**Background**
Ports, warehouses and rail yards move crates and drawbar trailers over short, fixed routes all day, and drivers for this work are hard to find. A group of yard operators wants a cabless, battery-electric tractor that drives itself, carries a load on its own deck and tows trailers. Their workshops have lifting gear and ordinary tools, but no special machines. About 40 vehicles a year are wanted as a pilot series. It is a middle-priced product, and expensive tooling can't be repaid at this number.

**Goals**
- Carry 9 t: crates up to 3.8 m long and 1.2 m wide, set down by crane no higher than 1.2 m above the floor.
- Tow a 36 t trailer with the deck empty, also up a 3% ramp.
- Reach 25 km/h.
- Work an eight-hour shift with 60 km of level towing at 36 t on one charge.
- Turn round between walls 13 m apart.
- See all round, and offer people on foot a stop button at every corner.

**Constraints**
- At most 7 m long, 2.55 m wide (the usual vehicle limit) and 2.4 m high.
- At most 9 t on an axle, for the warehouse floors.
- Trailers have a drawbar eye 40 to DIN 74054, 470 to 560 mm above the floor. It must couple without a helper.
- The yards' chargers have CCS2 plugs, which an attendant inserts.
- From full speed with 9 t aboard it must stop within 15 m, even if power or air fails. The load must not slide when a stop is commanded.
- It works outdoors, in rain and salt air.
- Batteries and control units must be replaceable in the yard's own workshop.

The designer's answer:

### What the brief asks in newtons

The vehicle will weigh about 6.6 t empty, so 15.6 t laden, or 38 kN on each of four wheels; with an axle at its 9 t limit it is 44, which I size for. I take rolling resistance as 1.5%. Empty with a 36 t trailer, the train weighs 42.6 t and needs 42.6 × 9.81 × 0.015 = 6.3 kN on the level and 19 kN on 3%. Wheel parts must also stand a sideways skid of half the wheel load, 22 kN at the tyre's foot.

### Turning inside 13 m

An axle at each end leaves the middle free for load and batteries. With a 4.3 m wheelbase and one steered axle at 34° of lock, the front corner sweeps a circle of about 20 m. With both axles steered, the middle turns on about 3.7 m and the corner on √(4.93² + 3.03²) = 5.8 m, a circle of 11.6 m. So both axles are the same module, one turned end for end. The vehicle can also crab.

Single tyres, 315/70 R22.5, leave room to steer. Brake and hub bearings put each wheel 175 mm outside its kingpin, so kerb blows reach the rack.

### A deck on two beams

The load stands on two S355 tubes, 100 × 200 × 10, 800 apart. Between the bulkheads a welded channel, 300 deep, stiffens each one. A short 9 t crate half a metre off the middle gives 21 kN m where the channel ends and the tube works alone: about 78 MPa, or 156 with bumps doubled, against a yield of 355.

The deck is 4,265 mm long between its end walls. Rubber strips put the load at 1,048 mm. Their friction of about 0.6 holds it in a 3 m/s² stop, which needs 0.31. Plates behind the end walls stand 62 mm higher than the strips and bar the load.

### Where 200 kWh goes

Sixty kilometres at 6.3 kN take 105 kWh, or about 124 after losses; auxiliaries add perhaps 20. Two 100 kWh modules leave a reserve for stops and ageing. One pack between the rails would need about 1.5 m³, most of the room there, and would push out the inverters and air tanks. So one module lies behind each skirt, slides in from the side under three hooks and is bolted at its outer edge. Power electronics sit between the rails on a pan.

### Traction without heavy shafts

Each axle has one motor of 250 N m rated and 500 peak, an 8:1 reducer with differential, and 3:1 planetary hubs. At 94% efficiency the two axles give 2 × 5.6 / 0.5 = 22.4 kN rated and 44.8 peak.

If all 24:1 sat in the axle, each half shaft would carry 5.6 kN m at peak. With hub gears it carries 1.9, which gives 240 MPa of shear in a 34 mm shaft. Three times that would fail it.

The housing is welded from S355 plate. With the axle at 9 t, its arm bends with 44 × 0.67 = 29.5 kN m, about 90 MPa; a skid makes it 125. A 120 mm radius blends the arm into the deeper middle, where stress gathers.

### Wheel ends

Knuckles, forks, hubs and hub caps are ductile iron, sand cast and machined: at 160 of each a year, simple patterns pay. Spindles and kingpins are turned from 42CrMo4. A skid puts about 110 MPa on the spindle's root and up to 195 where its 90 mm bearing journal begins; knuckles, forks and kingpins are still to be worked out for it. The hub runs on two opposed tapered roller bearings. The kingpins, also on tapered rollers, are bolted caps that come out for another shim.

An electric rack of 40 kN steers each axle. While one axle holds the vehicle, the other frees its brakes and its wheels roll round their kingpins. I estimate 15 kN for that, still to be tested.

### Meeting the trailer's eye

A coupling at a fixed height would have to force some eyes up or down by 45 mm. Air springs move the body ±60 mm, which puts the coupling at 455 to 575. Each spring carries about 34 kN, or 40 with the axle at 9 t. That is all it gives at 8.5 bar, so the compressor must cut in above that. Two lower links and an upper wishbone guide each axle.

The coupling is bought, with an air-driven pin and switches that report it home. Tractor and trailer can jerk with 9.81 × 15.6 × 36 / 51.6 = 107 kN; the coupling is rated 130. The tow beam then sees about 150 MPa at its key holes, without their notch effect. Fatigue there and at the welds of frame and axles must be worked out before release.

### Stopping when nobody is aboard

Four buttons, a radio stop and a watchdog act on two channels. A trip removes motor torque at once and ramps the service brakes to 3 m/s²; the spring brakes follow. If air or power fails, the springs alone give 4 × 5 / 0.5 = 40 kN, or 2.6 m/s² laden. The trailer's brakes are worked through its own socket, plugged in by hand.

### Seeing past its own load

The rear mast carries the main lidar, up to 2,080 mm. A lidar and a camera stand side by side on the front mast, so that the lidar sees all ahead. The camera hides about 50° on the right, mostly to the rear; the rear lidar covers that only over a low load. With a tall crate aboard, these alone could miss someone close on the right, so the front mast's plinth carries a small lidar on the right as well as on the left, and the antenna stands on the roof beside it. By geometry, each of the two and the small lidar on its side of the rear plinth see along that whole side past a 3.8 m crate in the middle of the deck. If the crate stands off to one side, a strip up to about 0.4 m wide there stays hidden from them. Small lidars, cameras and ultrasonic sensors watch the near ground.

### Bodywork for forty a year

The body is flat facets, laser-cut and folded from 2.5 mm steel and welded into two end shells. Skirts are 3 mm aluminium, light to lift off. Only the rear wheel arches are pressed, in DC01 on a soft tool: five facets meet there, and one draw saves welding and dressing their seams.

### Leads, assembly and service

Power leads, hoses and signal cables run between the beams. They cross to each axle in free loops, which allow for travel and steering.

The frame is welded, tapped through its panels' templates and painted. Power units and batteries follow, then the complete axles. The end shells are lowered on, and trays with cooling, air and control units are raised into them from below. Masts, skirts and wheels come last. A tray comes down again with all its units; a battery needs both pieces of its skirt and the front filler panel off, and a cover between the beams to reach its plugs.

### Check against the brief

- **Payload and deck:** met; 9 t, 4,265 mm long for 3,800, about 1,430 wide between the wheel humps for 1,200, 1,048 high of 1,200 allowed.
- **Towing:** met by calculation, 19 kN of 22.4, if the empty tractor's tyres find a grip of 0.29. With 9 t aboard as well, 3% needs 22.8 kN, slightly over the rating, so only for short ramps.
- **Speed:** met; 25 km/h is about 3,200 rpm at the motor. Rated torque there would need 83 kW against 80 rated, so a long hard pull runs slightly slower.
- **Shift:** about 145 of 200 kWh by estimate; to be tested.
- **Turning:** 11.6 m by geometry; to be tested. At full lock the wheels miss a common centre by up to 4°, which scrubs the tyres.
- **Size:** met with the wheels straight; 6,320 × 2,470 × 2,080 mm of 7,000 × 2,550 × 2,400, or 2,140 high with the body raised. At full lock the tyres swing out to about 2.8 m across, which the controller must allow for.
- **Axle load:** 7.8 t, or about 8.3 with a 3.8 m crate against one end wall; to be weighed. A short crate of 9 t must stand with its centre within 0.5 m of the deck's middle, or one axle passes 9 t. So the controller works out each axle's load from the pressure in its air springs, and refuses to drive above 9 t.
- **Stopping:** 8 m of braking by command and 9.4 on the springs, plus the brakes' delay, which on the springs may last 0.8 s within the 15 m; to be tested.
- **Load in a stop:** met by calculation when dry, 0.31 against 0.6; wet rubber is to be tested.
- **Eye height:** met, 455 to 575 mm for 470 to 560. The drawbar may swing only about 40° each way, which the controller must respect.
- **Coupling without a helper:** missed. The pin drops by itself, but the trailer's air hoses and cable need a hand. A self-connecting coupler must be added; the buyer must be asked whether the trailers can take one.
- **View and stop buttons:** four buttons fitted; by geometry the lidars see along both sides past a tall crate in the middle of the deck, but miss a strip beside one that stands off to a side. There the need is missed, until guides centre the crate or each skirt gets a sensor; blind spots to be tested, above all beside a tall crate.
- **Charging:** met, with a CCS2 inlet behind the left skirt.
- **Rain and salt:** paint, seals and splash walls are provided; to be tested.
- **Workshop service:** met; bolted units, no special machines.
- **Cost:** not costed.

design.py (build123d, millimetres) builds the pieces and their assembly, and ends with product, the parts list, where each made piece names the folder of its shop programs. Its other words: bodies: what moves as one, the first standing still; joins: how the copies of a body hold; joints: a tree, each at 0 in the pose drawn; loops: pins that close a linkage; couples: gears, screws, belts and cables; rolls: how it runs on the floor; springs: their two ends; cables: drawn only; order: each copy with the way it comes from, and how far; show: about six seconds of the product at work; along: threaded on before the wire is fixed; bends: pressed aside as the other moves; carries: the load of its use; yearly: how many are made in a year; spec: the ratings, loads, sizes and flows of such a product; drives: what moves each axis; tools: tool points with their payload. Part 1 of 6:

FILE: design.py
"""Cabless electric yard tractor. x to its right, y forward, z up; the origin is on the floor between the axles."""
import math
from functools import cache

from build123d import *


# ---------------------------------------------------------------- main sizes
WHEELBASE, TRACK, TYRE_R, TYRE_W = 4300, 2100, 500, 315
AXLE_Y = WHEELBASE / 2
FRONT_LONGER = 125  # the front overhang is longer than the rear one by this
KINGPIN_X = 875
WHEEL_U = TRACK / 2 - KINGPIN_X  # u is measured outward from the kingpin
LIFT, ROLL, RACK_TRAVEL = 60, 3, 143  # each way; the rack gives 27 degrees at the outer wheel and 34 at the inner

# ---------------------------------------------------------------- body: all corners but the rear arch's lie on the inner face of the sheet
SHELL_T, SHELL_R, CREASE_R, PANEL_T, DECK_T = 2.5, 3, 20, 3, 4
TOP_Z, BELT_Z, DECK_Z, SILL_Z = 1210, 1060, 1005, 218
BROW_Y, FACE_Y, CHIN_Y = -2925, -3075, -3025  # the rear end; the front one is turned round and lies FRONT_LONGER further out
CREASE_Z, CHIN_Z, TAIL_Z, NOSE_Z = 740, 610, 400, 265
TAIL_X, TAIL_LEAN, BROW_X = 1105, 0.1, 1075
REAR_ARCH_X, FRONT_ARCH_X, HUMP_X = 1180, 1225, 780
WALL_Y, BAY_Y, TOE_Y = 2135, 1400, -1755  # a stop arm backs each end wall
ARCH_R, FLARE_R, FLARE_SLOPE, ARCH_LAP = 120, 100, 1.3, 60  # the rear arch is pressed: its blends, its flare to the lip, and how far it laps the tail's side
LIP_R, LIP_Z, REAR_LIP_Z, LIP_END_Z = 550, 560, 545, 670  # a lip is rolled about a line so high above the floor; a rear one ends at LIP_END_Z
LIP_CUT = LIP_R + SHELL_T + 0.5
REAR_LIP_X, FRONT_LIP_X = (1160, 1200), (1135, 1235)
LINER_R, LINER_Z, LINER_X = 612, 555, (710, 1110)  # 27 clear of the tyre at full lock and bump
SKIRT = [(1062, DECK_Z), (1115, DECK_Z), (1172, 835), (1137, 430), (1157, SILL_Z), (1085, SILL_Z)]  # x, z from top to bottom
SKIRT_SEAM_Y, SEAM_GAP = 830, 4  # the seam runs the full height, to suit the brake's length
SKIRT_RELIEF = 15  # behind the rear lip the skirt's edge draws back toward its top, clear of the tyre at bump and roll
FILLER_X, FILLER_DEPTH = 1175, 42
REAR_FILLER = [(-1645, 740), (-1304, 428), (-1294, SILL_Z)]  # y, z along its folded edges
FRONT_FILLER = [(1480, 822), (860, SILL_Z)]
TROUGH_X, TROUGH_Z, WELL_X, WELL_DRAIN = 700, 900, 460, (84, 30)
BAND_Z, BAND, BAND_T = 1010, (2188, 70), 5
LAMP_X, LAMP, LAMP_PITCH = 830, (510, 30, 12), 420
BAND_CAMERA, BAND_CAMERA_PITCH = (120, 40, 10), 90
EYE_CAMERA, EYE_SONAR, STOP_X, BROW_Z = (1018, 905), (935, 877), 1000, 1135
BARREL_D, BARREL_L = 30, 32  # every panel unit has an M30 x 1.5 barrel and a lock nut
HATCH_Z, HATCH, HATCH_PITCH, HATCH_HOLE = 515, (250, 176), (214, 140), (170, 116)
CHIN_BOLT_X, CHIN_BOLT_Z, BAND_SCREW_X, CHARGE_LAMP_Z = (910, 980), 460, 520, 695
NOSE_VENT, NOSE_VENT_Y, NOSE_VENT_Z = (55, 10), range(2690, 2916, 75), 1025
GRILLE_SLOT, GRILLE_Z, CHIN_SLOT, CHIN_SLOT_X, CHIN_SLOT_Z = (200, 20), (649, 675, 701, 774, 802), (175, 20), 228, range(458, 571, 28)  # 0.095 m2, all inside the duct
DOOR, DOOR_AT, DOOR_RIM, RESET_X = (490, 196), (625, 868), 24, 850  # the front's two service covers, its reset button and its key switch
BROW_SCREW_X, DECK_CAMERA_Z, DECK_LAMP_Z, DECK_LAMP = 820, 1136, 1188, (110, 36, 10)
PLUG_AT, PLUG_PANEL, PLUG_PANEL_AT = (935, 770), (200, 366, 2), (938, 630)  # y, z on the skirt's front end
MASTER_AT, MASTER_FLANGE, MASTER_PITCH, MASTER_BODY = (-3006, 780), (90, 5), 68, (54, 50)  # y, z of the 24 V master switch, on the left side
INLET_Y, INLET_PLATE, INLET_PLATE_T, INLET_EARTH = -1250, (350, 230), 8, 150  # the charge inlet lies behind the left skirt
FRONT_SPLASH_X, FRONT_SPLASH_Y = 475, 2802
REAR_SPLASH = [(-2755, TAIL_Z), (-2755, 750), (-2575, TOP_Z)]  # y, z: it leans over the tyre, so that the marker and the pod's screws stay dry
MAST_Y, FRONT_MAST_Y, PLINTH_H = -2565, 2890, 200  # both masts stand on the centre line
PLINTH_BASE, PLINTH_TOP = (597, -312, 165), (532, -262, 135)  # half width, outer and inner edge from the mast
FRONT_PLINTH_BASE, FRONT_PLINTH_TOP, FRONT_UNIT_X = (415, -140, 150), (345, -110, 120), 260  # it carries a small lidar on each side of the mast
ANTENNA = (700, 2900)  # x, y on the front shell's roof, beside the plinth
WINDOW, WINDOW_DEPTH, WINDOW_UNIT, BEZEL_T, BEZEL_FLANGE = (380, 150), 45, (250, 96), 2, 18
REAR_MAST, FRONT_MAST = (140, 640), (100, 515)  # side and length of the tube
MAST_WALL, TUBE_R, MAST_FOOT, MAST_FOOT_T, MAST_PITCH, MAST_PLUG_T, COLLAR_T = 5, 10, 240, 12, 190, 15, 10
HEAD_T, HEAD_PITCH, SUNK_D, REAR_HEAD, FRONT_HEAD = 10, 56, 18, (240, 240), (220, 110)
MAIN_LIDAR, MAIN_LIDAR_PITCH = (305, 190), 190
SMALL_LIDAR, SMALL_LIDAR_AT, SMALL_LIDAR_PITCH = (172, 176), (400, -80), 72
HEAD_LIDAR_X, HEAD_CAMERA_X, HEAD_UNIT_PITCH = 80, -110, 140  # side by side, so that the lidar sees all that lies ahead
HEAD_CAMERA, HEAD_CAMERA_Y, CAMERA_NECK, CAMERA_PITCH = (150, 120, 140), 35, (60, 100, 60), 70
STOOL_X, STOOL, STOOL_PITCH = 230, (100, 280), 200
FRONT_STOOL_X, FRONT_STOOL_L, FRONT_STOOL_PITCH = 175, 190, 140
POD_AT, POD_SIDE, POD_L, POD_LEAN, POD_SCREWS = (798, -2870), REAR_MAST[0], 194, 10, [(0, 60), (0, 160)]
POD_FACE, POD_PITCH, POD_RECESS, POD_TOP_SCREW = (104, 110), 84, 5, (0, 110, POD_SIDE)
FRONT_POD_AT = (500, 2765)  # the front pods watch the load

# ---------------------------------------------------------------- frame
BEAM, BEAM_WALL, BEAM_R, BEAM_X, BEAM_Z, BEAM_END = (100, 200), 10, 15, 400, 840, -2935
BEAM_LENGTH = FRONT_LONGER - 2 * BEAM_END
BEAM_IN, BEAM_OUT, BEAM_TOP = BEAM_X - BEAM[0] / 2, BEAM_X + BEAM[0] / 2, BEAM_Z + BEAM[1]
CAP_Y, STRIP_Y, RIB_Y, EYE_Y = (-400, 2125), (-2125, -404), (-740, -560), 1770
PLATE_T, TRAY_T, WEB_T, COVER_T = 10, 8, 6, 5
STRIP_T = 4  # rubber on the caps; behind them it is as thick as cap and rubber together
LOAD_Z = BEAM_TOP + DECK_T + STRIP_T
HEADBOARD = (500, 1110)  # half width and top of the stop arms, which bar the load from behind the end walls
BAY = BAY_Y - PLATE_T  # half length between the bulkheads
RAIL_H, RAIL_T, RAIL_NOTCH, RAIL_HOLE_Y = 300, 8, 20, (260, 520, -INLET_Y)
CRADLE_BEAM, CRADLE_WALL, CRADLE_HALF = 80, 5, 1125
CRADLE_Z = SILL_Z + CRADLE_BEAM
CROSS_Y = (-780, 0, 780)
TIE_Y, TIE_Z, TIE_FLANGE, COVER_SCREW = 1430, 1000, 76, (290, 42)
GUSSET_T, GUSSET_END_Z = 12, 440
LANE_Z = 905  # height of the harness between the deck beams
OUTRIGGER_Y, OUTRIGGER_FLANGE, OUTRIGGER_ROW = (-1320, -SKIRT_SEAM_Y, 0, SKIRT_SEAM_Y, 1320), 48, 22
DECK_SCREW_X, SKIRT_SCREW_X, SILL_SCREW_X = (760, 1020), 1084, 1108
TAB, TAB_PITCH, TAB_Y, TAB_Z = (200, 44), 140, (-1410, 1300), (795, 280)
TAB_ROW, TAB_MIDDLE = 25, -20  # the front tabs have a second row of screws
BRACKET_X, BRACKET_W, BRACKET_PITCH, BRACKET_Z, BRACKET_HOLE = 910, 240, 160, 950, 16
BRACKET_L, BRACKET_H, BRACKET_T = 150, 90, 10  # an angle after EN 10056
CRADLE_X, CRADLE_Y, CRADLE_T, CRADLE_END_H = (BEAM_OUT + 5, 1120), 1165, 5, 50
BATTERY, BATTERY_X, BATTERY_BOLT_X, BATTERY_BOLT_Y = (590, 2300, 545), 770, 1092, [y + s * 65 for y in CROSS_Y for s in (1, -1)]
BATTERY_FLANGE, HOOK_T = 18, 15  # the module's inner flange slides under three hooks
TRAY_X, TRAY_Y, TRAY_Z, TRAY_TOP = 1020, -2760, 416, 606
HANGER_Y, HANGER_FOOT, HANGER_PITCH, STRAP_AT = -2860, (80, 160, 12), (52, 110), (-2905, 480)
BRIDGE_L, BRIDGE_T = 300, 8

# ---------------------------------------------------------------- towing: the coupling's mouth is the recess in the rear face
COUPLING_Y, COUPLING_HEAD, MOUTH_DEPTH = -2975, (184, 125, 126), 40
JAW_H, TOW_PIN_D, PIN_PISTON, PIN_TRAVEL = 40, 38.5, (50, 12), 72  # for a drawbar eye 40, DIN 74054
COUPLING_FLANGE, COUPLING_PITCH = (200, 140, 28), (160, 100)  # ISO 3584: four M20 on 160 x 100
TOW_Y, TOW_PAD, TOW_CHEEK_T, TOW_CHEEK_Y, KEY_HOLE = -2705, (230, 170, 20), 25, -2560, 32
REAR_SPLASH_X = BEAM_OUT + TOW_CHEEK_T + 10  # the rear splash walls pass outside the cheeks
TRAILER_SOCKET, TRAILER_SOCKET_PITCH = (130, 70, 56), 160

# ---------------------------------------------------------------- axle, in its own frame: y toward the middle of the vehicle
HOUSING_HALF, HOUSING_W, HOUSING_H, HOUSING_WALL = 700, 150, 170, 15
BANJO_H, BANJO_X, BANJO_TAPER_X, BANJO_HOLE = 340, 170, 275, (220, 272)
BANJO_BLEND, STRIP_BEND, SPRING_PAD_W = 120, 25, 120  # the banjo blends into each arm, and the blend ends short of the spring's pad
REDUCER_PAD = (340, 320, 16)  # faced after welding
REDUCER_Y = -HOUSING_W / 2 - REDUCER_PAD[2]
EAR_T, EAR_R = 50, 60
EAR_TOP = HOUSING_H / 2 + EAR_T
AXLE_END_T, FORK_W, FORK_BASE_T, FORK_SPIGOT, FORK_O_RING = 25, 180, 45, (100, 15), (100, 3)
FORK_U = HOUSING_HALF + AXLE_END_T - KINGPIN_X  # the face on which the fork is bolted
FORK_BOLTS, FORK_PIN = [(y, z) for y in (-66, -22, 22, 66) for z in (-113, 113)], (0, -113)
BUFFER, BUFFER_U, BUFFER_GAP, STOP_ARM_T = (70, 125, 30), -113, LIFT + 1, 25  # the bump stops stand close to the wheels, so that they end roll too
BUFFER_PITCH, BUFFER_BASE_T, STRIKER = 88, 5, (84, 140, 20)  # 4 MPa in the rubber under a laden corner
LOCK_STOP, LOCK_STOP_Z, LOCK_STOP_REACH, LOCK_STOP_ANGLE, LOCK_STOP_SPARE = (16, 70, 10), 46, 48, 35, 1  # thread, length and head; each is set one degree past full lock
LINK_L, LINK_X, WISHBONE_X, WISHBONE_T = 690, 400, 280, 40
LUG, LUG_T, EYE_H, BALL_W, BALL_R, BALL_PLAY, EYE_R, EYE_W = 100, 12, 60, 56, 22.5, 0.005, 36, 26
LUG_GAP, LUG_WEB, LUG_TENON = BALL_W + 0.3, 60, 30
SHANK_L, LINK_TUBE, LOCK_NUT_T, TAKE_UP = 52, (45, 12), 12, 4  # TAKE_UP: thread left free behind each lock nut
LINK_END = EYE_H + TAKE_UP + LOCK_NUT_T  # from a ball to the link that it is screwed into
LINK_Z, WISHBONE_Z = -HOUSING_H / 2 - EYE_H, BANJO_H / 2 + EYE_H
SPRING_X, SPRING_R, SPRING_PITCH, SPRING_PORT = 380, 140, 200, (-80, 60)
SPRING_FOOT, SPRING_TOP = HOUSING_H / 2 + PLATE_T, BEAM_Z - PLATE_T - TYRE_R
PISTON_R, PISTON_H, PISTON_PITCH, LOBE_Z, SPRING_PLATE_H, BUMP_GAP = 104, 120, 184, 52, 18, LIFT + 8  # the sleeve rolls on 244 across: 40 kN at 8.5 bar
APEX_BEARING, APEX_BALL_R, APEX_RING_H, APEX_BOSS_R, CIRCLIP = (45, 75, 43), 33, 28, 62, (78, 2.5, 2.65)  # GEH 45 ES; DIN 472: groove, ring's and groove's width
OIL_PLUG_D, AXLE_PLUGS, BREATHER_AT = 18, [(340, -20), (120, -145)], (120, 145)  # M18 x 1.5: level, drain and breather
DAMPER_X, DAMPER_Y, DAMPER_Z = BEAM_OUT + EYE_H, -HOUSING_W / 2 - EYE_H, (-30, 450)
REBOUND = LIFT + 4  # the dampers top out here
ARM_U, ARM_Y, ARM_T, ARM_R = -50, 300, 44, 42  # with the rack's place, the wheels roll about one centre within 4 degrees when both axles steer, and a tie rod keeps a lever of 150
BAR_R, BAR_X, BAR_ARM_T, DROP_L, BUSH, BUSH_FOOT_T, BUSH_PITCH = 25, DAMPER_X, 30, 240, (90, 54), 15, 130  # the anti-roll bar lies level with the axle, over the lower links' pivots
RACK_HALF, RACK_Y, RACK_R, RACK_FOOT_X, RACK_FOOT_PITCH = 420, 340, 30, 195, 190
STUD_CONE, STUD_TAPER, SLEEVE_D, SLEEVE_FLANGE, STUD_NECK = 32, 0.1, 44, (54, 5), 30  # the ball stud's 1:10 cone
RACK_Z = ARM_T / 2 + SLEEVE_FLANGE[1] + STUD_NECK
TIE_ROD_L = math.hypot(KINGPIN_X + ARM_U - RACK_HALF, RACK_Y - ARM_Y)
CROWN_R, PINION_R, LAY_R = 128, 40, 100  # pitch radii of the 8:1 reducer
LAY_Y = -CROWN_R - PINION_R
MOTOR_Y = LAY_Y - LAY_R - PINION_R
MOTOR_R, MOTOR_X, MOTOR_BOLT_R, MOTOR_BOLTS = 150, (100, 420), 132, (-100, -50, 0, 50, 100)
MOTOR_SPIGOT = (180, 5)
REDUCER_BOLTS, REDUCER_DOWELS, REDUCER_DOWEL = [(x, z) for x in (-140, 140) for z in (-130, -50, 50, 130)], [(-140, 0), (140, 0)], (12, 24)
REDUCER_SEAL, SEAL_CORD, SEAL_GROOVE = (242, 290), 5, (6.6, 3.8)
HUB_RATIO = 3

# ---------------------------------------------------------------- wheel end, along u
KNUCKLE_U, KNUCKLE_HALF, KNUCKLE_H, DRAFT = (64, 90), 125, 180, 1
RIB_Y_IN, RIB_Y_OUT, CALIPER_SEAT_U = (72, 84), 106, 58  # the knuckle's two ribs reach back to the kingpin's axis
SHIM_T = 0.3  # under each kingpin, chosen to preload its bearings
KINGPIN_PLAY = 0.03  # the greased journal slides into its cone, whose load turns with it; only the cup is pressed
KINGPIN_BEARING, KINGPIN_PILOT, KINGPIN_FLANGE, KINGPIN_BOLT_R, PLUG_D = (40, 80, 32), 55, (108, 15), 41, 66  # 33208
PLUG_H, ENCODER_H = 10, 14  # the caps that close the kingpins' bores
HUB_BEARING, HUB_BEARING_U = (90, 140, 32), (139, 195)  # 32018 X
SHAFT_BEARING, NEEDLE_BEARING, SHAFT_SEAL = (40, 68, 15), (45, 52, 20), (45, 62, 8)  # 6008 C3 in an H7 seat, HK 4520 and DIN 3760
SHAFT_CIRCLIP, SHAFT_BEARING_U = (71, 2.5, 2.65), FORK_U - 8  # DIN 472: groove, ring's and groove's width
TIGHT, HUB_TIGHT = 0.04, 0.08  # interference of the pressed rings, on the diameter
KINGPIN_SEAT, NEEDLE_SEAT, APEX_SEAT = (round(size[1] - TIGHT, 2) for size in (KINGPIN_BEARING, NEEDLE_BEARING, APEX_BEARING))
OUTER_CONE_U, NUT_U = HUB_BEARING_U[1] + HUB_BEARING[2], 258  # the ring gear lies between the cone and the nut's washer, clear of both shoulders, so that the nut sets the bearings
SPINDLE_FLANGE_U, SPINDLE_BOLT_R, SPINDLE_THREAD, SPINDLE_U = 115, 100, 80, (OUTER_CONE_U - 3, NUT_U - 2, 276)  # journal, spline and thread end here
SPLINE, SPLINE_L = (1.5, 57, 25), 19  # module, teeth and pressure angle: 40 MPa on the flanks at 3.7 kN m
NUT, NUT_SLOT, TAB_WASHER, KEY_TAB, KEYWAY = (105, 15), (8, 3.5), (95, 112, 1.75), (10, 36.5), (10.2, 34, 3)  # KM 16 and MB 16, DIN 981 and DIN 5406; the keyway's width, floor and corners
SEAL_LAND_R, SPINDLE_FILLET, HUB_SEAL_W = 55, 6, 12
HUB_U, HUB_FLANGE_U, DISC_SEAT_U, DISC_BOLT_R = (SPINDLE_FLANGE_U + SPINDLE_FILLET, 295), (193, 215), 165, 103
WHEEL_BOLTS, WHEEL_BOLT_R, WHEEL_BOLT, WHEEL_BORE, WHEEL_DISC_T = 10, 167.5, (20, 35), 281, 14  # circle and bore of ISO 4107; the screws are sunk, and leave the dish smooth
DISH_R, DISH_DEPTH, HAND_HOLES = 200, 32, (5, 230, 24)
CAP_U, CAP_FLANGE_U, CAP_DRUM_R, CAP_BOLT_R, CARRIER_BOLT_R, CAP_BOSS = (319, 329), 311, 108, 123, 84, (110, 358)
CAP_DOWEL, CARRIER_DOWEL, DOWEL_FIT, O_RING, CAP_PLUG_U = (12, 30), (16, 20), 0.02, (210, 3), 342
CARRIER_SCREW, CARRIER_SLOT = (12, 20), 2  # the slot for the second dowel is so much longer than wide
GEAR_U, SUN_R, RING_R = (277, 307), 42, 84
DISC_U, DISC_R, TOOTHED_R, DISC_TEETH = (100, 134), (116, 215), (123, 140), 100  # the speed sensor's teeth lie inside the pads' track
CALIPER_BOLTS, SENSOR_AT, CHAMBER = [(-138, z) for z in (-158, -122, 122, 158)], (124, 44), (-65, -320, 75)

# ---------------------------------------------------------------- bought units and the cabinet: length in x, width in y, height
UNITS = {"Inverter": (340, 380, 130), "Valve block": (180, 280, 140), "Distribution box": (620, 380, 200), "Converter": (260, 130, 80),
         "Buffer battery": (250, 180, 200), "Compressor": (330, 180, 260), "Air dryer": (130, 130, 280), "Aftercooler": (90, 180, 260), "Coolant unit": (400, 180, 260),
         "Radiator": (640, 110, 400), "Computer": (220, 110, 80), "Vehicle controller": (130, 110, 50), "Charge controller": (130, 110, 50)}
FOOT_W, FOOT_T, SOCKET_H = 22, 6, 24
TO_REAR, TO_LANE, TO_SUPPLY, TO_FRONT = -150, -50, 50, 150  # the distribution box's rows of sockets
ENTRY_Y = range(-33, 52, 14)  # the cabinet's leads lie side by side
SOCKETS = {"Inverter": [(x, -135) for x in range(30, 151, 30)] + [(x, 135) for x in (45, 95, -55, -105)],
           "Valve block": [(x, -100) for x in (-60, -20, 20, 60)] + [(70, y) for y in (-50, -10, 30)] + [(-40, 100), (40, 100), (-70, -50), (-70, -10), (0, 100), (-70, 30)],
           "Distribution box": [(s * x, row) for s, row in ((1, TO_REAR), (-1, TO_FRONT)) for x in (-175, -125, 75, 175, 225)] + [(x, TO_LANE) for x in range(-275, 276, 50)]
                               + [(x, TO_SUPPLY) for x in (-245, -195, -145, -95, -45, 0, 45, 95, 145, 195, 245)] + [(0, TO_REAR), (-50, TO_REAR), (-275, TO_REAR), (25, TO_FRONT), (75, TO_FRONT)],
           "Converter": [(-75, 0), (75, 0)], "Buffer battery": [(-70, 0), (70, 0)], "Compressor": [(-100, 0), (100, 0)], "Air dryer": [(-30, 0), (30, 0)],
           "Aftercooler": [(0, y) for y in (-60, -20, 20, 60)],  # air in and out, coolant out and in
           "Coolant unit": [(-50, 0), (50, 0), (140, 0)], "Radiator": [], "Computer": [*zip((-70, -20, 30), ENTRY_Y), (80, -35)], "Vehicle controller": [(-40, -35), (0, ENTRY_Y[3]), (40, -35)],
           "Charge controller": [(40, 0), (0, 0), (-40, 0)]}
BOARD_SOCKETS = [(32, ENTRY_Y[5]), (-42, ENTRY_Y[4]), (-34, -48), (-30, ENTRY_Y[6])]  # supply, buttons, controller, outputs
TANK, TANK_Y, TANK_X, TANK_PORT_Y = (200, 560), 400, (-220, 0, 220), (-150, 0, 150)
HUB_BOX, HUB_BOX_PITCH, HUB_BOX_Z, HUB_PORT_X, HUB_ROWS, HUB_PORT_H = (440, 60, 110), 380, 930, range(-198, 199, 36), (-54, -26), 12
CABINET, CABINET_AT, MOUNT_H, MOUNT_PITCH, LID_FLANGE = (500, 220, 170), (735, -2882), 25, (440, 190), 25
LID_RIM, LID_R = 25, PANEL_T + 1
GASKET_T, GASKET_GAP = 3, 2  # the foam is squeezed by a third
CABINET_ENTRY, CABINET_ENTRY_Z, ENTRY_T = (120, 26), 135, 5
CABINET_X = {"Computer": -130, "Vehicle controller": 55, "Stop board": 185}
BOARD, BOARD_T, BOARD_PITCH, BOARD_HOLE, STANDOFF_H = (110, 170), 1.6, (100, 160), 3.2, 12

# ---------------------------------------------------------------- fasteners: head diameter or width across flats, and height
CAP_HEADS = {3: (5.5, 3), 5: (8.5, 5), 8: (13, 8), 10: (16, 10), 12: (18, 12), 14: (21, 14), 16: (24, 16), 20: (30, 20)}
HEX_HEADS = {8: (13, 5.3), 12: (18, 7.5), 16: (24, 10), 20: (30, 12.5)}
SUNK_HEAD = 2.24  # in diameters
BUTTON_HEADS = {5: (9.5, 2.75), 6: (10.5, 3.3), 8: (14, 4.4)}
CLINCH_HOLE, WASHER_T, GROMMET_HOLE, GROMMET_ROOM, MAST_GROMMET = 6.4, 3, 20, 25, (32, 19)
CLEAR = {5: 5.5, 6: 6.6, 8: 9, 10: 11, 12: 13.5, 14: 15.5, 16: 17.5, 20: 21}
X, Y, Z = Vector(1, 0, 0), Vector(0, 1, 0), Vector(0, 0, 1)
LOW, HIGH = (Align.CENTER, Align.CENTER, Align.MIN), (Align.CENTER, Align.CENTER, Align.MAX)
ALONG_X, TURNED, FLIPPED = Rot(0, 90, 0), Rot(0, 0, 180), Rot(180, 0, 0)
HALVES = [Location(), TURNED]  # rear, front
AXLES = [half * Pos(0, -AXLE_Y, TYRE_R) for half in HALVES]
ENDS = [Location(), Pos(0, FRONT_LONGER, 0) * TURNED]
SIDES = (1, -1)


# ================================================================ features
def spot(point, way, across=None):
    """A place whose z points the given way."""
    return Plane(Vector(point), x_dir=across, z_dir=way).location


def grid(pitch_x, pitch_y, z=0):
    return [Pos(x * pitch_x / 2, y * pitch_y / 2, z) for x in SIDES for y in SIDES]


def pair(pitch, z=0):
    return [Pos(x * pitch / 2, 0, z) for x in SIDES]


def circle_of(count, radius, z=0, start=0):
    return [Rot(0, 0, start + 360 * k / count) * Pos(radius, 0, z) for k in range(count)]


def on(frames, places):
    return [frame * place for frame in frames for place in places]


def holes(places, d, depth=None):
    with Locations(*places):
        Hole(d / 2, depth)


def blind_holes(places, d, depth, drill=0.86):
    """Holes that end in the point of a drill of that share of their diameter."""
    with Locations(*places):
        Cylinder(d / 2, depth, align=HIGH, mode=Mode.SUBTRACT)
        with Locations(Pos(0, 0, -depth) * FLIPPED):
            Cone(drill * d / 2, 0, 0.3 * drill * d, align=LOW, mode=Mode.SUBTRACT)


def sunk_holes(places, d):
    """For countersunk screws after ISO 10642."""
    with Locations(*places):
        CounterSinkHole(CLEAR[d] / 2, SUNK_HEAD * d / 2, counter_sink_angle=90)


def window(place, size, radius, depth=8):
    with BuildSketch(Plane(place)) as opening:
        RectangleRounded(*size, radius)
    extrude(opening.sketch, depth, both=True, mode=Mode.SUBTRACT)


def pad(place, size, radius, height, taper=0, mode=Mode.ADD):
    with BuildSketch(Plane(place)) as face:
        RectangleRounded(*size, radius)
    extrude(face.sketch, height, taper=taper, mode=mode)


def prism(plane, points, height, radius=0, both=False, mode=Mode.ADD):
    with BuildSketch(plane) as face:
        Polygon(*points, align=None)
        if radius:
            fillet(face.vertices(), radius)
    extrude(face.sketch, height, both=both, mode=mode)


def chamfered(profile):
    """A turned profile (r, z), with a chamfer at each corner that has a third number."""
    points = []
    for before, corner, after in zip(profile[-1:] + profile[:-1], profile, profile[1:] + profile[:1]):
        here = Vector(corner[:2])
        cuts = [here + (Vector(other[:2]) - here).normalized() * corner[2] for other in (before, after)] if len(corner) > 2 else [here]
        points += [(round(p.X, 4), round(p.Y, 4)) for p in cuts]
    return points


def turn(profile, place=Location(), mode=Mode.ADD):
    """Revolves a profile about the z of a place."""
    with BuildSketch(Plane(place * Plane.XZ.location)) as section:
        Polygon(*chamfered(profile), align=None)
    revolve(section.sketch, Axis(place), mode=mode)


def ring(inner, outer, z0, z1, edge=0, place=Location(), mode=Mode.ADD):
    lead = (edge,) if edge else ()
    turn([(inner, z0), (outer, z0, *lead), (outer, z1, *lead), (inner, z1)], place, mode)


def joint_ball(radius, place=Location()):
    """The ball inside a bought joint, drawn as a barrel whose edges lie on its sphere"""
    edges = [(radius * math.cos(a), radius * math.sin(a)) for a in map(math.radians, (-50, -22, 22, 50))]
    turn([(0, edges[0][1]), *edges, (0, edges[-1][1])], place)


def hexagon(flats, z0, z1, mode=Mode.ADD):
    with BuildSketch(Plane.XY.offset(z0)) as face:
        RegularPolygon(flats / 2, 6, major_radius=False)
    extrude(face.sketch, z1 - z0, mode=mode)


def spline_shaft(d, z0, z1, play=0, mode=Mode.ADD):
    """Six straight-sided splines after ISO 14."""
    with BuildSketch(Plane.XY.offset(z0)) as face:
        Circle(0.42 * d + play)
        with PolarLocations(0, 3):
            Rectangle(0.97 * d + 2 * play, 0.2 * d + 2 * play)
    extrude(face.sketch, z1 - z0, mode=mode)


def involute_teeth(module, teeth, pressure_angle, play=0, mode=Mode.ADD):
    """The outline of a hobbed spline in the open sketch, with a tooth on x; play widens it all round."""
    pitch_r, angle = module * teeth / 2, math.radians(pressure_angle)
    radii = [pitch_r - 1.25 * module + 5 * play, pitch_r, pitch_r + module + 5 * play]
    involute = lambda a: math.tan(a) - a
    half_tooth = lambda r: math.pi / 2 / teeth + play / r + involute(angle) - involute(math.acos(pitch_r * math.cos(angle) / r))
    flank = lambda k, s: [(r * math.cos(a), r * math.sin(a)) for r in radii[::-s] for a in [2 * math.pi * k / teeth + s * half_tooth(r)]]
    flanks = [flank(k, s) for k in range(teeth) for s in (-1, 1)]
    with BuildLine() as outline:
        for points, following in zip(flanks, flanks[1:] + flanks[:1]):
            ThreePointArc(*points)
            Line(points[-1], following[0])
    make_face(outline.edges(), mode=mode)


def box_tube(size, wall, radius, length, plane=Plane.XY, both=False):
    with BuildSketch(plane) as section:
        RectangleRounded(*size, radius)
        RectangleRounded(size[0] - 2 * wall, size[1] - 2 * wall, radius - wall, mode=Mode.SUBTRACT)
    extrude(section.sketch, length, both=both)


class Via(tuple):
    """A point of a facet's outline through which an arc runs."""


def opposite(facet):
    """The same facet on the left side."""
    return [(Via if isinstance(p, Via) else tuple)((-p[0], p[1], p[2])) for p in reversed(facet)]


def across(points):
    """A facet that spans the middle, from its corners on the right."""
    return points + opposite(points)


def normal_of(facet):
    corners = [Vector(tuple(p)) for p in facet]
    return sum((a.cross(b) for a, b in zip(corners, corners[1:] + corners[:1])), Vector()).normalized()


def sides_of(facet):
    return list(zip(facet, facet[1:] + facet[:1]))


def fold(facets, t, r, skin=(), crease=None, inward=None):
    """Sheet metal. Facets run anticlockwise seen from the side that the sheet lies on; each is bent from an earlier one along the edge
    that they share. Its other shared edges are weld seams: they meet at the inner corner, and stand back where the sheets would cross.
    Bends under 30 degrees take the radius crease, and those toward the sheet's own side the radius inward, if these are given."""
    def angle(facet, other, side):
        n, m = normal_of(facet), normal_of(other)
        return math.atan2(n.cross(m).dot((Vector(side[1]) - Vector(side[0])).normalized()), n.dot(m))

    radius = lambda a: crease if crease and abs(a) < math.radians(30) else inward if inward and a < 0 else r
    bends = [next((j, i, side[::-1]) for j in range(i) for side in sides_of(facets[i]) if side[::-1] in sides_of(facets[j])) for i in range(1, len(facets))]
    bent = {s for *_, side in bends for s in (side, side[::-1])}
    trimmed = {}
    for facet in facets:
        normal, lines = normal_of(facet), []
        for side in sides_of(facet):
            other = next((f for f in (*facets, *skin) if side[::-1] in sides_of(f)), None)
            a = angle(facet, other, side) if other else 0
            if side in bent:
                back = (radius(a) + t * (a < 0)) * math.tan(abs(a) / 2)
            else:
                back = 0.3 * (other in facets) + t * math.tan(max(-a, 0) / 2)
            way = (Vector(tuple(side[1])) - Vector(tuple(side[0]))).normalized()
            lines.append((normal.cross(way), back))
        corners = []
        for p, (m, u), (n, v) in zip(facet, lines[-1:] + lines[:-1], lines):
            c = m.dot(n)
            corners.append(Vector(tuple(p)) + (m * max(u, v) if c > 0.9999 else (m * (u - c * v) + n * (v - c * u)) / (1 - c * c)))
        trimmed.update(zip(sides_of(facet), sides_of(corners)))
        plane = Plane(corners[0], z_dir=normal)
        flat = [plane.to_local_coords(c) for c in corners]
        flat = [(c.X, c.Y) for c in flat + flat[:1]]
        with BuildSketch(plane) as face:
            with BuildLine():
                for k, p in enumerate(facet):
                    if isinstance(p, Via):
                        ThreePointArc(*flat[k - 1:k + 2])
                    elif not isinstance(facet[(k + 1) % len(facet)], Via):
                        Line(*flat[k:k + 2])
            make_face()
        extrude(face.sketch, t)
    for j, i, side in bends:
        a, normal, way = angle(facets[j], facets[i], side), normal_of(facets[j]), (Vector(side[1]) - Vector(side[0])).normalized()
        start = trimmed[side][0]
        spans = [sorted((p - start).dot(way) for p in trimmed[s]) for s in (side, side[::-1])]
        ends = [(Vector(p) - start).dot(way) for p in side]
        relief = [t * sum(p in s for s in bent) / 4 if sum(p in s for s in bent) > 2 else 0 for p in side]  # where two bends meet
        low, high = max(spans[0][0], spans[1][0], ends[0]) + relief[0], min(spans[0][1], spans[1][1], ends[1]) - relief[1]
        with BuildSketch(Plane(start + way * low, x_dir=way, z_dir=way.cross(normal))) as section:
            Rectangle(high - low, t, align=(Align.MIN, Align.MIN))
        revolve(section.sketch, Axis(start - normal * (radius(a) if a > 0 else -radius(a) - t), way if a > 0 else -way), abs(math.degrees(a)))


def strip(profile, y0, y1):
    """Facets of a section (x, z) that runs along y; the sheet lies to the left of the section's direction."""
    return [[(a[0], y0, a[1]), (b[0], y0, b[1]), (b[0], y1, b[1]), (a[0], y1, a[1])] for a, b in zip(profile, profile[1:])]


def at_height(a, b, z):
    """The point of the line through a and b whose last coordinate is z."""
    return tuple(p + (q - p) * (z - a[-1]) / (b[-1] - a[-1]) for p, q in zip(a, b))


# ================================================================ end shells
def tail_x(z):
    return TAIL_X - TAIL_LEAN * (BELT_Z - z)


def lip_y(z, more=0, centre=LIP_Z):
    """How far from the axle the panels meet the lip at that height."""
    return math.sqrt((LIP_CUT + more) ** 2 - max(z - centre, 0) ** 2)


FACE = [(BROW_Y, TOP_Z), (FACE_Y, BELT_Z), (FACE_Y, CREASE_Z), (CHIN_Y, CHIN_Z)]
LIP_TOP = LIP_Z + LIP_CUT
WELL = [(WELL_X, TROUGH_Z), at_height((HUMP_X, TOP_Z), (TROUGH_X, DECK_Z), TROUGH_Z), (TROUGH_X, DECK_Z)]  # x, z: it leans with the humps' inner walls, over the tyre at full lock


def rear_skin():
    """The facets of the rear shell, by piece; those of a pair are the right one's. The arch's lie on its outer face: side, corner, shoulder and two caps."""
    edge = [(BROW_X, *FACE[0])] + [(tail_x(z), y, z) for y, z in FACE[1:] + [(CHIN_Y, TAIL_Z)]]
    skirt_z, ridge_x, tip_z = 590, 1120, 1020
    valley, valley_foot, valley_top = (TAIL_X, -2955, BELT_Z), (tail_x(skirt_z), -2925, skirt_z), (BROW_X, -2690, TOP_Z)
    corner, lap = (REAR_ARCH_X, -2820, BELT_Z), (TAIL_X, valley[1] + ARCH_LAP, BELT_Z)
    corner_foot = (REAR_ARCH_X, valley_foot[1] + (corner[1] - valley[1]) * (REAR_ARCH_X - valley_foot[0]) / (REAR_ARCH_X - TAIL_X), skirt_z)
    ridge, ridge_end, belt_end = (ridge_x, -2440, TOP_Z), (ridge_x, -2120, TOP_Z), (REAR_ARCH_X, -AXLE_Y, BELT_Z)
    tip = (at_height(corner, ridge, tip_z)[0], lip_y(tip_z, 1, REAR_LIP_Z) - AXLE_Y, tip_z)
    foot, inner_foot, inner_ridge, wall_top = (1045, TOE_Y, DECK_Z), (TROUGH_X, TOE_Y, DECK_Z), (HUMP_X, ridge_end[1], TOP_Z), (HUMP_X, -WALL_Y, TOP_Z)
    slope, toe, gusset = [ridge_end, foot, inner_foot, inner_ridge], [foot, (foot[0], -BAY_Y, DECK_Z), (TROUGH_X, -BAY_Y, DECK_Z), inner_foot], [ridge_end, tip, foot]
    cheek = [wall_top, inner_ridge, inner_foot, (TROUGH_X, -WALL_Y, DECK_Z)]
    return {"face": [across([low, high]) for high, low in zip(edge, edge[1:])],
            "top": [across([edge[0], valley_top, ridge, ridge_end, inner_ridge, wall_top]), slope, opposite(slope), toe, opposite(toe), gusset, opposite(gusset)],
            "wall": [across([wall_top, cheek[-1], *beam_notch(-WALL_Y)]), cheek, opposite(cheek)],
            "side": [[*edge[1:], (edge[4][0], -2800, TAIL_Z), (valley_foot[0], -2800, skirt_z), lap], [edge[1], lap, valley_top, edge[0]]],
            "arch": [[corner, corner_foot, belt_end], [valley, valley_foot, corner_foot, corner], [corner, belt_end, ridge], [valley, corner, valley_top], [corner, ridge, valley_top]]}


def beam_notch(y):
    """An end wall's lower edge: along the well's floor, and over the deck beam."""
    return [(x, y, z) for x, z in (WELL[1], WELL[0], (WELL_X, BEAM_TOP + 10), (BEAM_IN - 10, BEAM_TOP + 10), (BEAM_IN - 10, DECK_Z))]


FLANK = [(SKIRT[1][0], BAY_Y), (FRONT_ARCH_X, 1565)]  # x, y of the front arch's rear facet


def flank_y(x):
    return at_height(FLANK[0][::-1], FLANK[1][::-1], x)[0]


def front_skin():
    """The facets of the front shell. Its face follows the rear one's"""
    face = [(FRONT_LONGER - y, z) for y, z in FACE + [(CHIN_Y, NOSE_Z)]]
    x, ridge_x, nose_y, foot_z = FRONT_ARCH_X, 1100, 3030, 230
    bevel = (x - TAIL_X) / (face[1][0] - nose_y)
    nose_top, nose, nose_foot = (ridge_x, 2990, TOP_Z), (x, nose_y, BELT_Z), (x, nose_y, NOSE_Z)
    edge = [(ridge_x - bevel * (face[0][0] - nose_top[1]), *face[0])] + [(x - bevel * (y - nose_y), y, z) for y, z in face[1:]]
    foot, heel, inner_heel = (*FLANK[0], DECK_Z), (*FLANK[1], DECK_Z), (TROUGH_X, FLANK[1][1], DECK_Z)
    ridge, ridge_end = (ridge_x, 2000, TOP_Z), (ridge_x, 2200, TOP_Z)
    corner = (x, *at_height(heel, ridge, BELT_Z)[1:])
    inner_ridge, wall_top, corner_foot = (HUMP_X, ridge[1], TOP_Z), (HUMP_X, WALL_Y, TOP_Z), (*FLANK[1], foot_z)
    lip = lambda z, way=-1: (x, AXLE_Y + way * lip_y(z), z)
    crown = Via((at_height((x, BELT_Z), (ridge_x, TOP_Z), LIP_TOP)[0], AXLE_Y, LIP_TOP))
    valley, flare, flare_top, flare_foot = (x - 100, lip(BELT_Z, 1)[1], BELT_Z), (x, 2620, BELT_Z), (ridge_x, 2620, TOP_Z), (x, 2880, NOSE_Z)
    splay = (x - valley[0]) / (flare[1] - valley[1])
    valley_top = (ridge_x - splay * (flare[1] - ridge_end[1]), ridge_end[1], TOP_Z)
    flare_lip = lambda z: (x - splay * (at_height(flare, flare_foot, z)[1] - AXLE_Y - lip_y(z, 0.8)), AXLE_Y + lip_y(z, 0.8), z)
    slope, toe = [inner_heel, heel, corner, ridge, inner_ridge], [(TROUGH_X, BAY_Y, DECK_Z), foot, heel, inner_heel]
    cheek = [inner_ridge, wall_top, (TROUGH_X, WALL_Y, DECK_Z), inner_heel]
    return {"face": [across([high, low]) for high, low in zip(edge, edge[1:])],
            "top": [across([wall_top, inner_ridge, ridge, ridge_end, valley_top, flare_top, nose_top, edge[0]]), slope, opposite(slope), toe, opposite(toe)],
            "wall": [across([*beam_notch(WALL_Y)[::-1], cheek[2], wall_top]), cheek, opposite(cheek)],
            "arch": [[corner, heel, corner_foot, lip(foot_z), lip(LIP_Z), Via(lip(880)), lip(BELT_Z)],
                     [foot, (FILLER_X, flank_y(FILLER_X), SKIRT[2][1]), (FILLER_X, flank_y(FILLER_X), foot_z), corner_foot, heel],
                     [corner, lip(BELT_Z), crown, lip(BELT_Z, 1), ridge_end, ridge], [lip(BELT_Z, 1), valley, valley_top, ridge_end]],
            "side": [[flare, flare_foot, nose_foot, nose], [nose, nose_foot, *edge[:0:-1]],
                     [valley, Via(flare_lip(985)), flare_lip(880), Via(flare_lip(720)), flare_lip(LIP_Z), flare_lip(NOSE_Z), flare_foot, flare]],
            "cap": [[flare, nose, nose_top, flare_top], [nose, edge[1], edge[0], nose_top], [valley, flare, flare_top, valley_top]]}


REAR, FRONT = rear_skin(), front_skin()


def shell(skin, name):
    facets = [f for piece in skin.values() for f in piece]
    fold(skin[name], SHELL_T, SHELL_R, facets + [opposite(f) for f in facets], CREASE_R if name == "face" else None)


def on_face(x, z):
    """A place on the outside of an end face, at the rear."""
    if z > BELT_Z or CHIN_Z < z < CREASE_Z:
        k = 0 if z > BELT_Z else 2
        normal = normal_of(REAR["face"][k])
        return spot(Vector(x, *at_height(FACE[k], FACE[k + 1], z)) + normal * SHELL_T, normal, X)
    return spot((x, (FACE_Y if z > CREASE_Z else CHIN_Y) - SHELL_T, z), -Y, X)


def on_shoulder(side, y, z):
    place = on_facet(REAR["arch"][2], side, y, z, 0)
    return spot(place.position, place.z_axis.direction, Y)


def on_facet(facet, side, y, z, t=SHELL_T):
    """A place on the outside of a facet of the right side, or of its twin on the left."""
    normal, corner = normal_of(facet), Vector(facet[0])
    point = Vector(corner.X - normal.dot(Vector(0, y - corner.Y, z - corner.Z)) / normal.X, y, z) + normal * t
    return spot((side * point.X, point.Y, point.Z), (side * normal.X, normal.Y, normal.Z))


ROOF_Z = TOP_Z + SHELL_T
BAND_AT, HATCH_AT, BROW_AT = on_face(0, BAND_Z), on_face(0, HATCH_Z), on_face(0, BROW_Z)
MASTS = [Pos(0, MAST_Y, ROOF_Z), Pos(0, FRONT_MAST_Y, ROOF_Z) * TURNED]
LAMP_AT = pair(2 * LAMP_X, BAND_T)
BAND_SCREWS = on(pair(2 * LAMP_X), pair(LAMP_PITCH)) + pair(BAND_CAMERA_PITCH)
BAND_LEADS = pair(2 * LAMP_X) + [Location()]
CAMERA_AT, SONAR_AT, STOP_AT = ([on_face(s * x, z) for s in SIDES] for x, z in (EYE_CAMERA, EYE_SONAR, (STOP_X, BROW_Z)))
CHIN_BOLTS = [on_face(s * x, CHIN_BOLT_Z) for s in SIDES for x in CHIN_BOLT_X]
BAND_FIXINGS, CHARGE_LAMP_AT, RESET_AT = pair(2 * BAND_SCREW_X), on_face(0, CHARGE_LAMP_Z), ENDS[1] * on_face(RESET_X, BROW_Z)
DOORS, DOOR_SCREWS = [ENDS[1] * on_face(s * DOOR_AT[0], DOOR_AT[1]) for s in SIDES], grid(DOOR[0] - DOOR_RIM, DOOR[1] - DOOR_RIM)

ARCH_SCREWS = [on_facet(REAR["arch"][k], s, y, z, 0) for s in SIDES for k, y, z in ((1, -2890, 990), (2, -2560, 1100))]
NOSE_SCREWS = [on_facet(FRONT["side"][0], s, y, z) for s in SIDES for y, z in ((2710, 940), (2920, 800))]
PODS, FRONT_PODS = ([Pos(s * way * x, y, ROOF_Z) for s in SIDES] for way, (x, y) in zip(SIDES, (POD_AT, FRONT_POD_AT)))
POD_LEAD = Pos(0, 110, 0)
SIDE_MARKERS = [spot((s * REAR_ARCH_X, -2710, 1003), s * X, -Y) for s in SIDES]
TOP_MARKERS = [on_shoulder(s, -2350, 1170) for s in SIDES]
ARCH_VENT, ARCH_VENT_AT = (22, 76), (-2435, 1150)  # of the wheel well
DECK_CAMERA_AT, DECK_LAMP_AT = (spot((0, WALL_Y - SHELL_T, z), -Y, X) for z in (DECK_CAMERA_Z, DECK_LAMP_Z))
KEY_AT, BROW_SCREWS = ENDS[1] * on_face(-RESET_X, BROW_Z), [on_face(s * BROW_SCREW_X, BROW_Z) for s in SIDES]
MASTER_SWITCH = Plane(on_facet(REAR["side"][0], -1, *MASTER_AT).position, Y, (-1, 0, -TAIL_LEAN)).location
MASTER_SCREWS = grid(MASTER_PITCH, MASTER_PITCH)
GUARD, GUARD_PITCH = (210, 125), 150
GUARDS = [spot((s * (FRONT_ARCH_X + SHELL_T), 2955, 385), s * X, Z) for s in SIDES]
SMALL_LIDARS = [Pos(s * SMALL_LIDAR_AT[0], SMALL_LIDAR_AT[1], 0) for s in SIDES]
WINDOW_LEAD, SMALL_LIDAR_LEADS = Pos(0, -165, 0), [Pos(s * BEAM_OUT, SMALL_LIDAR_AT[1], 0) for s in SIDES]
FRONT_UNITS, ANTENNA_AT = pair(2 * FRONT_UNIT_X), Pos(*ANTENNA, ROOF_Z)
TOP_LEADS = [on(MASTS[:1], [WINDOW_LEAD, *SMALL_LIDAR_LEADS]) + on(PODS, [POD_LEAD]), on(MASTS[1:], FRONT_UNITS) + on(FRONT_PODS, [POD_LEAD])]


def face_openings(end):
    holes(on([end], [*CAMERA_AT, *SONAR_AT, *STOP_AT, BROW_AT]), BARREL_D + 0.5, 4)
    holes(on([end * BAND_AT], BAND_SCREWS + BAND_FIXINGS), CLEAR[5], 4)
    holes(on([end * BAND_AT], BAND_LEADS), GROMMET_HOLE, 4)
    holes(on([end], CHIN_BOLTS), CLEAR[12], 4)
    holes(on([end * HATCH_AT], grid(*HATCH_PITCH)), CLEAR[8], 4)
    window(end * HATCH_AT, HATCH_HOLE, 10)


def top_openings(mast, leads, pods):
    holes(on([mast], grid(MAST_PITCH, MAST_PITCH)), CLEAR[12], 4)
    holes([mast], MAST_GROMMET[0], 4)
    holes(leads, GROMMET_HOLE, 4)
    holes(on(pods, [Pos(*p) for p in POD_SCREWS]), CLEAR[5], 4)


@cache
def make_rear_face():
    with BuildPart() as part:
        shell(REAR, "face")
        face_openings(ENDS[0])
        holes([CHARGE_LAMP_AT], BARREL_D + 0.5, 4)
        holes(BROW_SCREWS, CLINCH_HOLE, 4)
    return part.part


@cache
def make_front_face():
    with BuildPart() as part:
        shell(FRONT, "face")
        face_openings(ENDS[1])
        grille = [(x * (GRILLE_SLOT[0] + 14), z, GRILLE_SLOT) for x in (-1, 0, 1) for z in GRILLE_Z] + [(s * CHIN_SLOT_X, z, CHIN_SLOT) for s in SIDES for z in CHIN_SLOT_Z]
        for x, z, size in grille:
            window(ENDS[1] * on_face(x, z), size, 8)
        for at in DOORS:
            window(at, [size - 2 * DOOR_RIM for size in DOOR], 20)
        holes(on(DOORS, DOOR_SCREWS), CLINCH_HOLE, 4)
        holes([RESET_AT, KEY_AT], BARREL_D + 0.5, 4)
    return part.part


@cache
def make_rear_top():
    with BuildPart() as part:
        shell(REAR, "top")
        top_openings(MASTS[0], TOP_LEADS[0], PODS)
        window(MASTS[0] * Pos(0, -245, 0), (320, 100), 30)  # hand hole to the sensor hub, under the plinth
    return part.part


@cache
def make_front_top():
    with BuildPart() as part:
        shell(FRONT, "top")
        top_openings(MASTS[1], TOP_LEADS[1], FRONT_PODS)
        holes([ANTENNA_AT], BARREL_D + 0.5, 4)
    return part.part


@cache
def make_rear_wall():
    with BuildPart() as part:
        shell(REAR, "wall")
    return part.part


@cache
def make_front_wall():
    with BuildPart() as part:
        shell(FRONT, "wall")
        holes([DECK_CAMERA_AT, DECK_LAMP_AT], BARREL_D + 0.5, 4)
    return part.part


@cache
def make_tail_side_right():
    with BuildPart() as part:
        shell(REAR, "side")
    return part.part


def arch_form(inset):
    """The rear arch as a solid, so far inside its outer face: five facets blended into each other, and flared out to the lip."""
    hub = Pos(0, -AXLE_Y, REAR_LIP_Z) * ALONG_X
    edge_x = REAR_LIP_X[1] - 8 - inset * math.hypot(1, FLARE_SLOPE)
    with BuildPart(mode=Mode.PRIVATE) as form:
        with Locations((REAR_ARCH_X - 200, -AXLE_Y, REAR_LIP_Z)):
            Box(400, 2000, 1600)
        for facet in REAR["arch"]:
            split(bisect_by=Plane(facet[0], z_dir=normal_of(facet)).offset(-ARCH_R), keep=Keep.BOTTOM)
        offset(amount=ARCH_R - inset, kind=Kind.ARC)
        turn([(0, edge_x + 70 * FLARE_SLOPE), (LIP_CUT - 70, edge_x + 70 * FLARE_SLOPE), (LIP_CUT + 150, edge_x - 150 * FLARE_SLOPE), (0, edge_x - 150 * FLARE_SLOPE)], hub)
        flare = form.faces().filter_by(GeomType.CONE).sort_by(SortBy.AREA)[-1]
        fillet(flare.edges().filter_by(lambda e: e.bounding_box().max.X < REAR_ARCH_X + 1), FLARE_R + inset)
    return form.part


(ARCH_RIDGE, ARCH_TIP, _), ARCH_FOOT = REAR["top"][5], REAR["arch"][0][1]
ARCH_OUTLINE = [(FACE_Y, ARCH_FOOT[2]), (ARCH_FOOT[1], ARCH_FOOT[2]), (-AXLE_Y - lip_y(LIP_END_Z, -1, REAR_LIP_Z), LIP_END_Z), (ARCH_TIP[1], LIP_END_Z), ARCH_TIP[1:], ARCH_RIDGE[1:], (FACE_Y, TOP_Z)]


@cache
def make_rear_arch_right():
    """One pressing, which lies on the tail's side and under the roof's edge."""
    tail = [(tail_x(TAIL_Z), TAIL_Z), (TAIL_X, BELT_Z), at_height((TAIL_X, BELT_Z), (BROW_X, TOP_Z), TOP_Z + 50)]
    with BuildPart() as part:
        add(arch_form(0))
        add(arch_form(SHELL_T), mode=Mode.SUBTRACT)
        prism(Plane.YZ.offset(TAIL_X), ARCH_OUTLINE, 200, both=True, mode=Mode.INTERSECT)
        prism(Plane.XZ, [(x + SHELL_T + 0.05, z) for x, z in tail] + [(0, tail[2][1]), (0, TAIL_Z)], -FACE_Y, mode=Mode.SUBTRACT)
        holes([Pos(REAR_ARCH_X, -AXLE_Y, REAR_LIP_Z) * ALONG_X * Pos(0, 0, 200)], 2 * (LIP_R + SHELL_T + 0.2), 400)
        holes([SIDE_MARKERS[0], TOP_MARKERS[0]], BARREL_D + 0.5, 4)
        window(spot((REAR_ARCH_X, *ARCH_VENT_AT), X, Y), ARCH_VENT, 10, 100)
        holes(ARCH_SCREWS[:2], CLINCH_HOLE, 4)
    return part.part


@cache
def make_front_arch_right():
    with BuildPart() as part:
        shell(FRONT, "arch")
    return part.part


@cache
def make_nose_side_right():
    with BuildPart() as part:
        shell(FRONT, "side")
        holes(on(GUARDS[:1], pair(GUARD_PITCH)) + NOSE_SCREWS[:2], CLINCH_HOLE, 4)
        for y in NOSE_VENT_Y:
            window(spot((FRONT_ARCH_X, y, NOSE_VENT_Z), X, Y), NOSE_VENT, 4)
    return part.part


@cache
def make_nose_cap_right():
    with BuildPart() as part:
        shell(FRONT, "cap")
    return part.part


def splash_wall(walls, way):
    """Shuts an end's bay off from the tyre, which lies the given way. It is welded to the roof and the shell's side; sealer closes the gap along the shoulder"""
    fold([facet[::round(way.Y)] for facet in walls], SHELL_T, SHELL_R, crease=CREASE_R)


@cache
def make_rear_splash_wall_right():
    foot, knee, roof = REAR_SPLASH
    inside, step_z = REAR_ARCH_X - SHELL_T, ARCH_FOOT[2]
    lower = [(REAR_SPLASH_X, *foot), (REAR_SPLASH_X, *knee), (inside - 12, *knee), (inside - 30, foot[0], step_z), (tail_x(step_z), foot[0], step_z), (tail_x(TAIL_Z), *foot)]
    rim = [(x, *at_height(knee, roof, z)) for x, z in ((BROW_X + 10, TOP_Z), (inside - 40, 1135), (inside, 1030), (inside, 880))]
    with BuildPart() as part:
        splash_wall([lower, [lower[1], (REAR_SPLASH_X, *roof), *rim, lower[2]]], Y)
    return part.part


@cache
def make_front_splash_wall_right():
    outline = [(FRONT_SPLASH_X, TAIL_Z), (FRONT_SPLASH_X, TOP_Z), (FRONT_ARCH_X - 130, TOP_Z), (FRONT_ARCH_X, BELT_Z - 10), (FRONT_ARCH_X, TAIL_Z + 130), (FRONT_ARCH_X - 22, TAIL_Z)]
    with BuildPart() as part:
        splash_wall([[(x, FRONT_SPLASH_Y, z) for x, z in outline]], -Y)
    return part.part


def lip(span, centre, start, front_foot):
    """A strip rolled over the wheel, along x from 0; it starts on the arc or on a straight leg, and ends on a leg."""
    with BuildSketch(Plane.YZ) as section:
        with BuildLine():
            rims = []
            for r in (LIP_R, LIP_R + SHELL_T):
                rise = math.degrees(math.asin(max(start - centre, 0) / LIP_R))
                arc = CenterArc((0, centre), r, 0, 180 - rise)
                Line((r, front_foot), arc @ 0)
                rims.append(Line(arc @ 1, (-r, start)) @ 1 if start < centre else arc @ 1)
            Line(*rims)
            Line((LIP_R, front_foot), (LIP_R + SHELL_T, front_foot))
        make_face()
    extrude(section.sketch, span[1] - span[0])


@cache
def make_rear_lip():
    with BuildPart() as part:
        lip(REAR_LIP_X, REAR_LIP_Z, LIP_END_Z, SILL_Z - PANEL_T)
    return part.part


@cache
def make_front_lip():
    with BuildPart() as part:
        lip(FRONT_LIP_X, LIP_Z, 230, 230)
    return part.part


@cache
def make_wheel_liner():
    """Hangs from the toe, and closes the rear wheel's well toward the chassis; along x from 0."""
    rise = math.degrees(math.asin((DECK_Z - LINER_Z) / (LINER_R + SHELL_T)))
    with BuildPart() as part:
        with BuildSketch(Plane.YZ):
            with BuildLine():
                inner, outer = (CenterArc((0, LINER_Z), r, 0, rise) for r in (LINER_R, LINER_R + SHELL_T))
                Polyline(inner @ 0, (LINER_R, SILL_Z), (LINER_R + SHELL_T, SILL_Z), outer @ 0)
                Line(inner @ 1, outer @ 1)
            make_face()
        extrude(amount=LINER_X[1] - LINER_X[0])
    return part.part


WELL_L = WALL_Y - SHELL_T - BAY_Y - SEAM_GAP


@cache
def make_well_floor():
    """Carries the side deck's trough on to the end wall, over the axle. Its drain passes the lashing eye."""
    with BuildPart() as part:
        fold(strip(WELL, -WELL_L / 2, WELL_L / 2), SHELL_T, SHELL_R)
        window(Pos(WELL_X, 0, TROUGH_Z), WELL_DRAIN, 8)
    return part.part


@cache
def make_corner_guard():
    with BuildPart() as part:
        pad(Location(), GUARD, 8, PANEL_T)
        holes(pair(GUARD_PITCH), CLEAR[5])
    return part.part


@cache
def make_service_cover():
    """Over the coolant tank, and over the compressor and dryer"""
    with BuildPart() as part:
        pad(Location(), DOOR, 12, PANEL_T)
        holes(DOOR_SCREWS, CLEAR[5])
    return part.part


BRACKET_BOLTS = [spot((x * BRACKET_PITCH / 2, BRACKET_T, DECK_Z - BRACKET_Z), Y) for x in SIDES]


@cache
def make_toe_bracket():
    """Welded under a shell's inner end and bolted to the bulkhead; its heel lies along x"""
    with BuildPart() as part:
        prism(Plane.YZ, [(0, 0), (BRACKET_L, 0), (BRACKET_L, BRACKET_T), (BRACKET_T, BRACKET_T), (BRACKET_T, BRACKET_H), (0, BRACKET_H)], BRACKET_W / 2, both=True)
        holes(BRACKET_BOLTS, BRACKET_HOLE, BRACKET_T)
    return part.part


@cache
def make_lamp_band():
    with BuildPart() as part:
        pad(Location(), BAND, 6, BAND_T)
        holes(BAND_SCREWS + BAND_FIXINGS, CLEAR[5])
        holes(BAND_LEADS, GROMMET_ROOM)
    return part.part


@cache
def make_hatch_frame():
    with BuildPart() as part:
        pad(Location(), HATCH, 8, BAND_T)
        window(Location(), HATCH_HOLE, 10)
        holes(grid(*HATCH_PITCH), CLEAR[8])
    return part.part


# ================================================================ skirts and deck
def skirt_point(y, z):
    k = 1 if z > SKIRT[2][1] else 2 if z > SKIRT[3][1] else 3
    return (at_height(SKIRT[k], SKIRT[k + 1], z)[0], y, z)


def on_skirt(side, y, z):
    """A place on the inside of the skirt's tucked face."""
    (x0, z0), (x1, z1) = SKIRT[2:4]
    return spot((side * skirt_point(y, z)[0], y, z), (side * (z0 - z1), 0, x1 - x0), Y)


def skirt_facets(rear_ends, front_ends, rear_more=(), front_more=()):
    """The skirt's section between two lists of y; further points (facet, point) shape its ends."""
    rear, front = ([(x, y, z) for (x, z), y in zip(SKIRT, ends)] for ends in (rear_ends, front_ends))
    return [[rear[k], *(p for i, p in rear_more if i == k), rear[k + 1], front[k + 1], *(p for i, p in front_more if i == k), front[k]] for k in range(len(rear) - 1)]


REAR_TABS = [at for s in SIDES for at in (on_skirt(s, TAB_Y[0], TAB_Z[0]), spot((s * FILLER_X, TAB_Y[0], TAB_Z[1]), s * X, Y))]  # skirt and filler, right and left
FRONT_TABS = [at for s in SIDES for at in (on_skirt(s, TAB_Y[1], TAB_Z[0] - TAB_ROW), spot((s * FILLER_X, TAB_Y[1], TAB_Z[1] + TAB_ROW), s * X, Y))]
FRONT_TAB_HOLES = [(TAB_MIDDLE, -TAB_ROW), (TAB_MIDDLE, TAB_ROW), (-TAB_PITCH / 2, -TAB_ROW), (TAB_PITCH / 2, -TAB_ROW)]  # the skirt takes the first two, the filler the last three
FRONT_TAB_SCREWS = [[at * Pos(x, s * y) for x, y in used] for at, s, used in zip(FRONT_TABS, (1, 1, -1, -1), [FRONT_TAB_HOLES[:2], FRONT_TAB_HOLES[1:]] * 2)]
SKIRT_SCREW_Y, SKIRT_END_SCREW_Y = [y - OUTRIGGER_ROW for y in OUTRIGGER_Y[:-1]], [y + OUTRIGGER_ROW for y in OUTRIGGER_Y[-2:]]
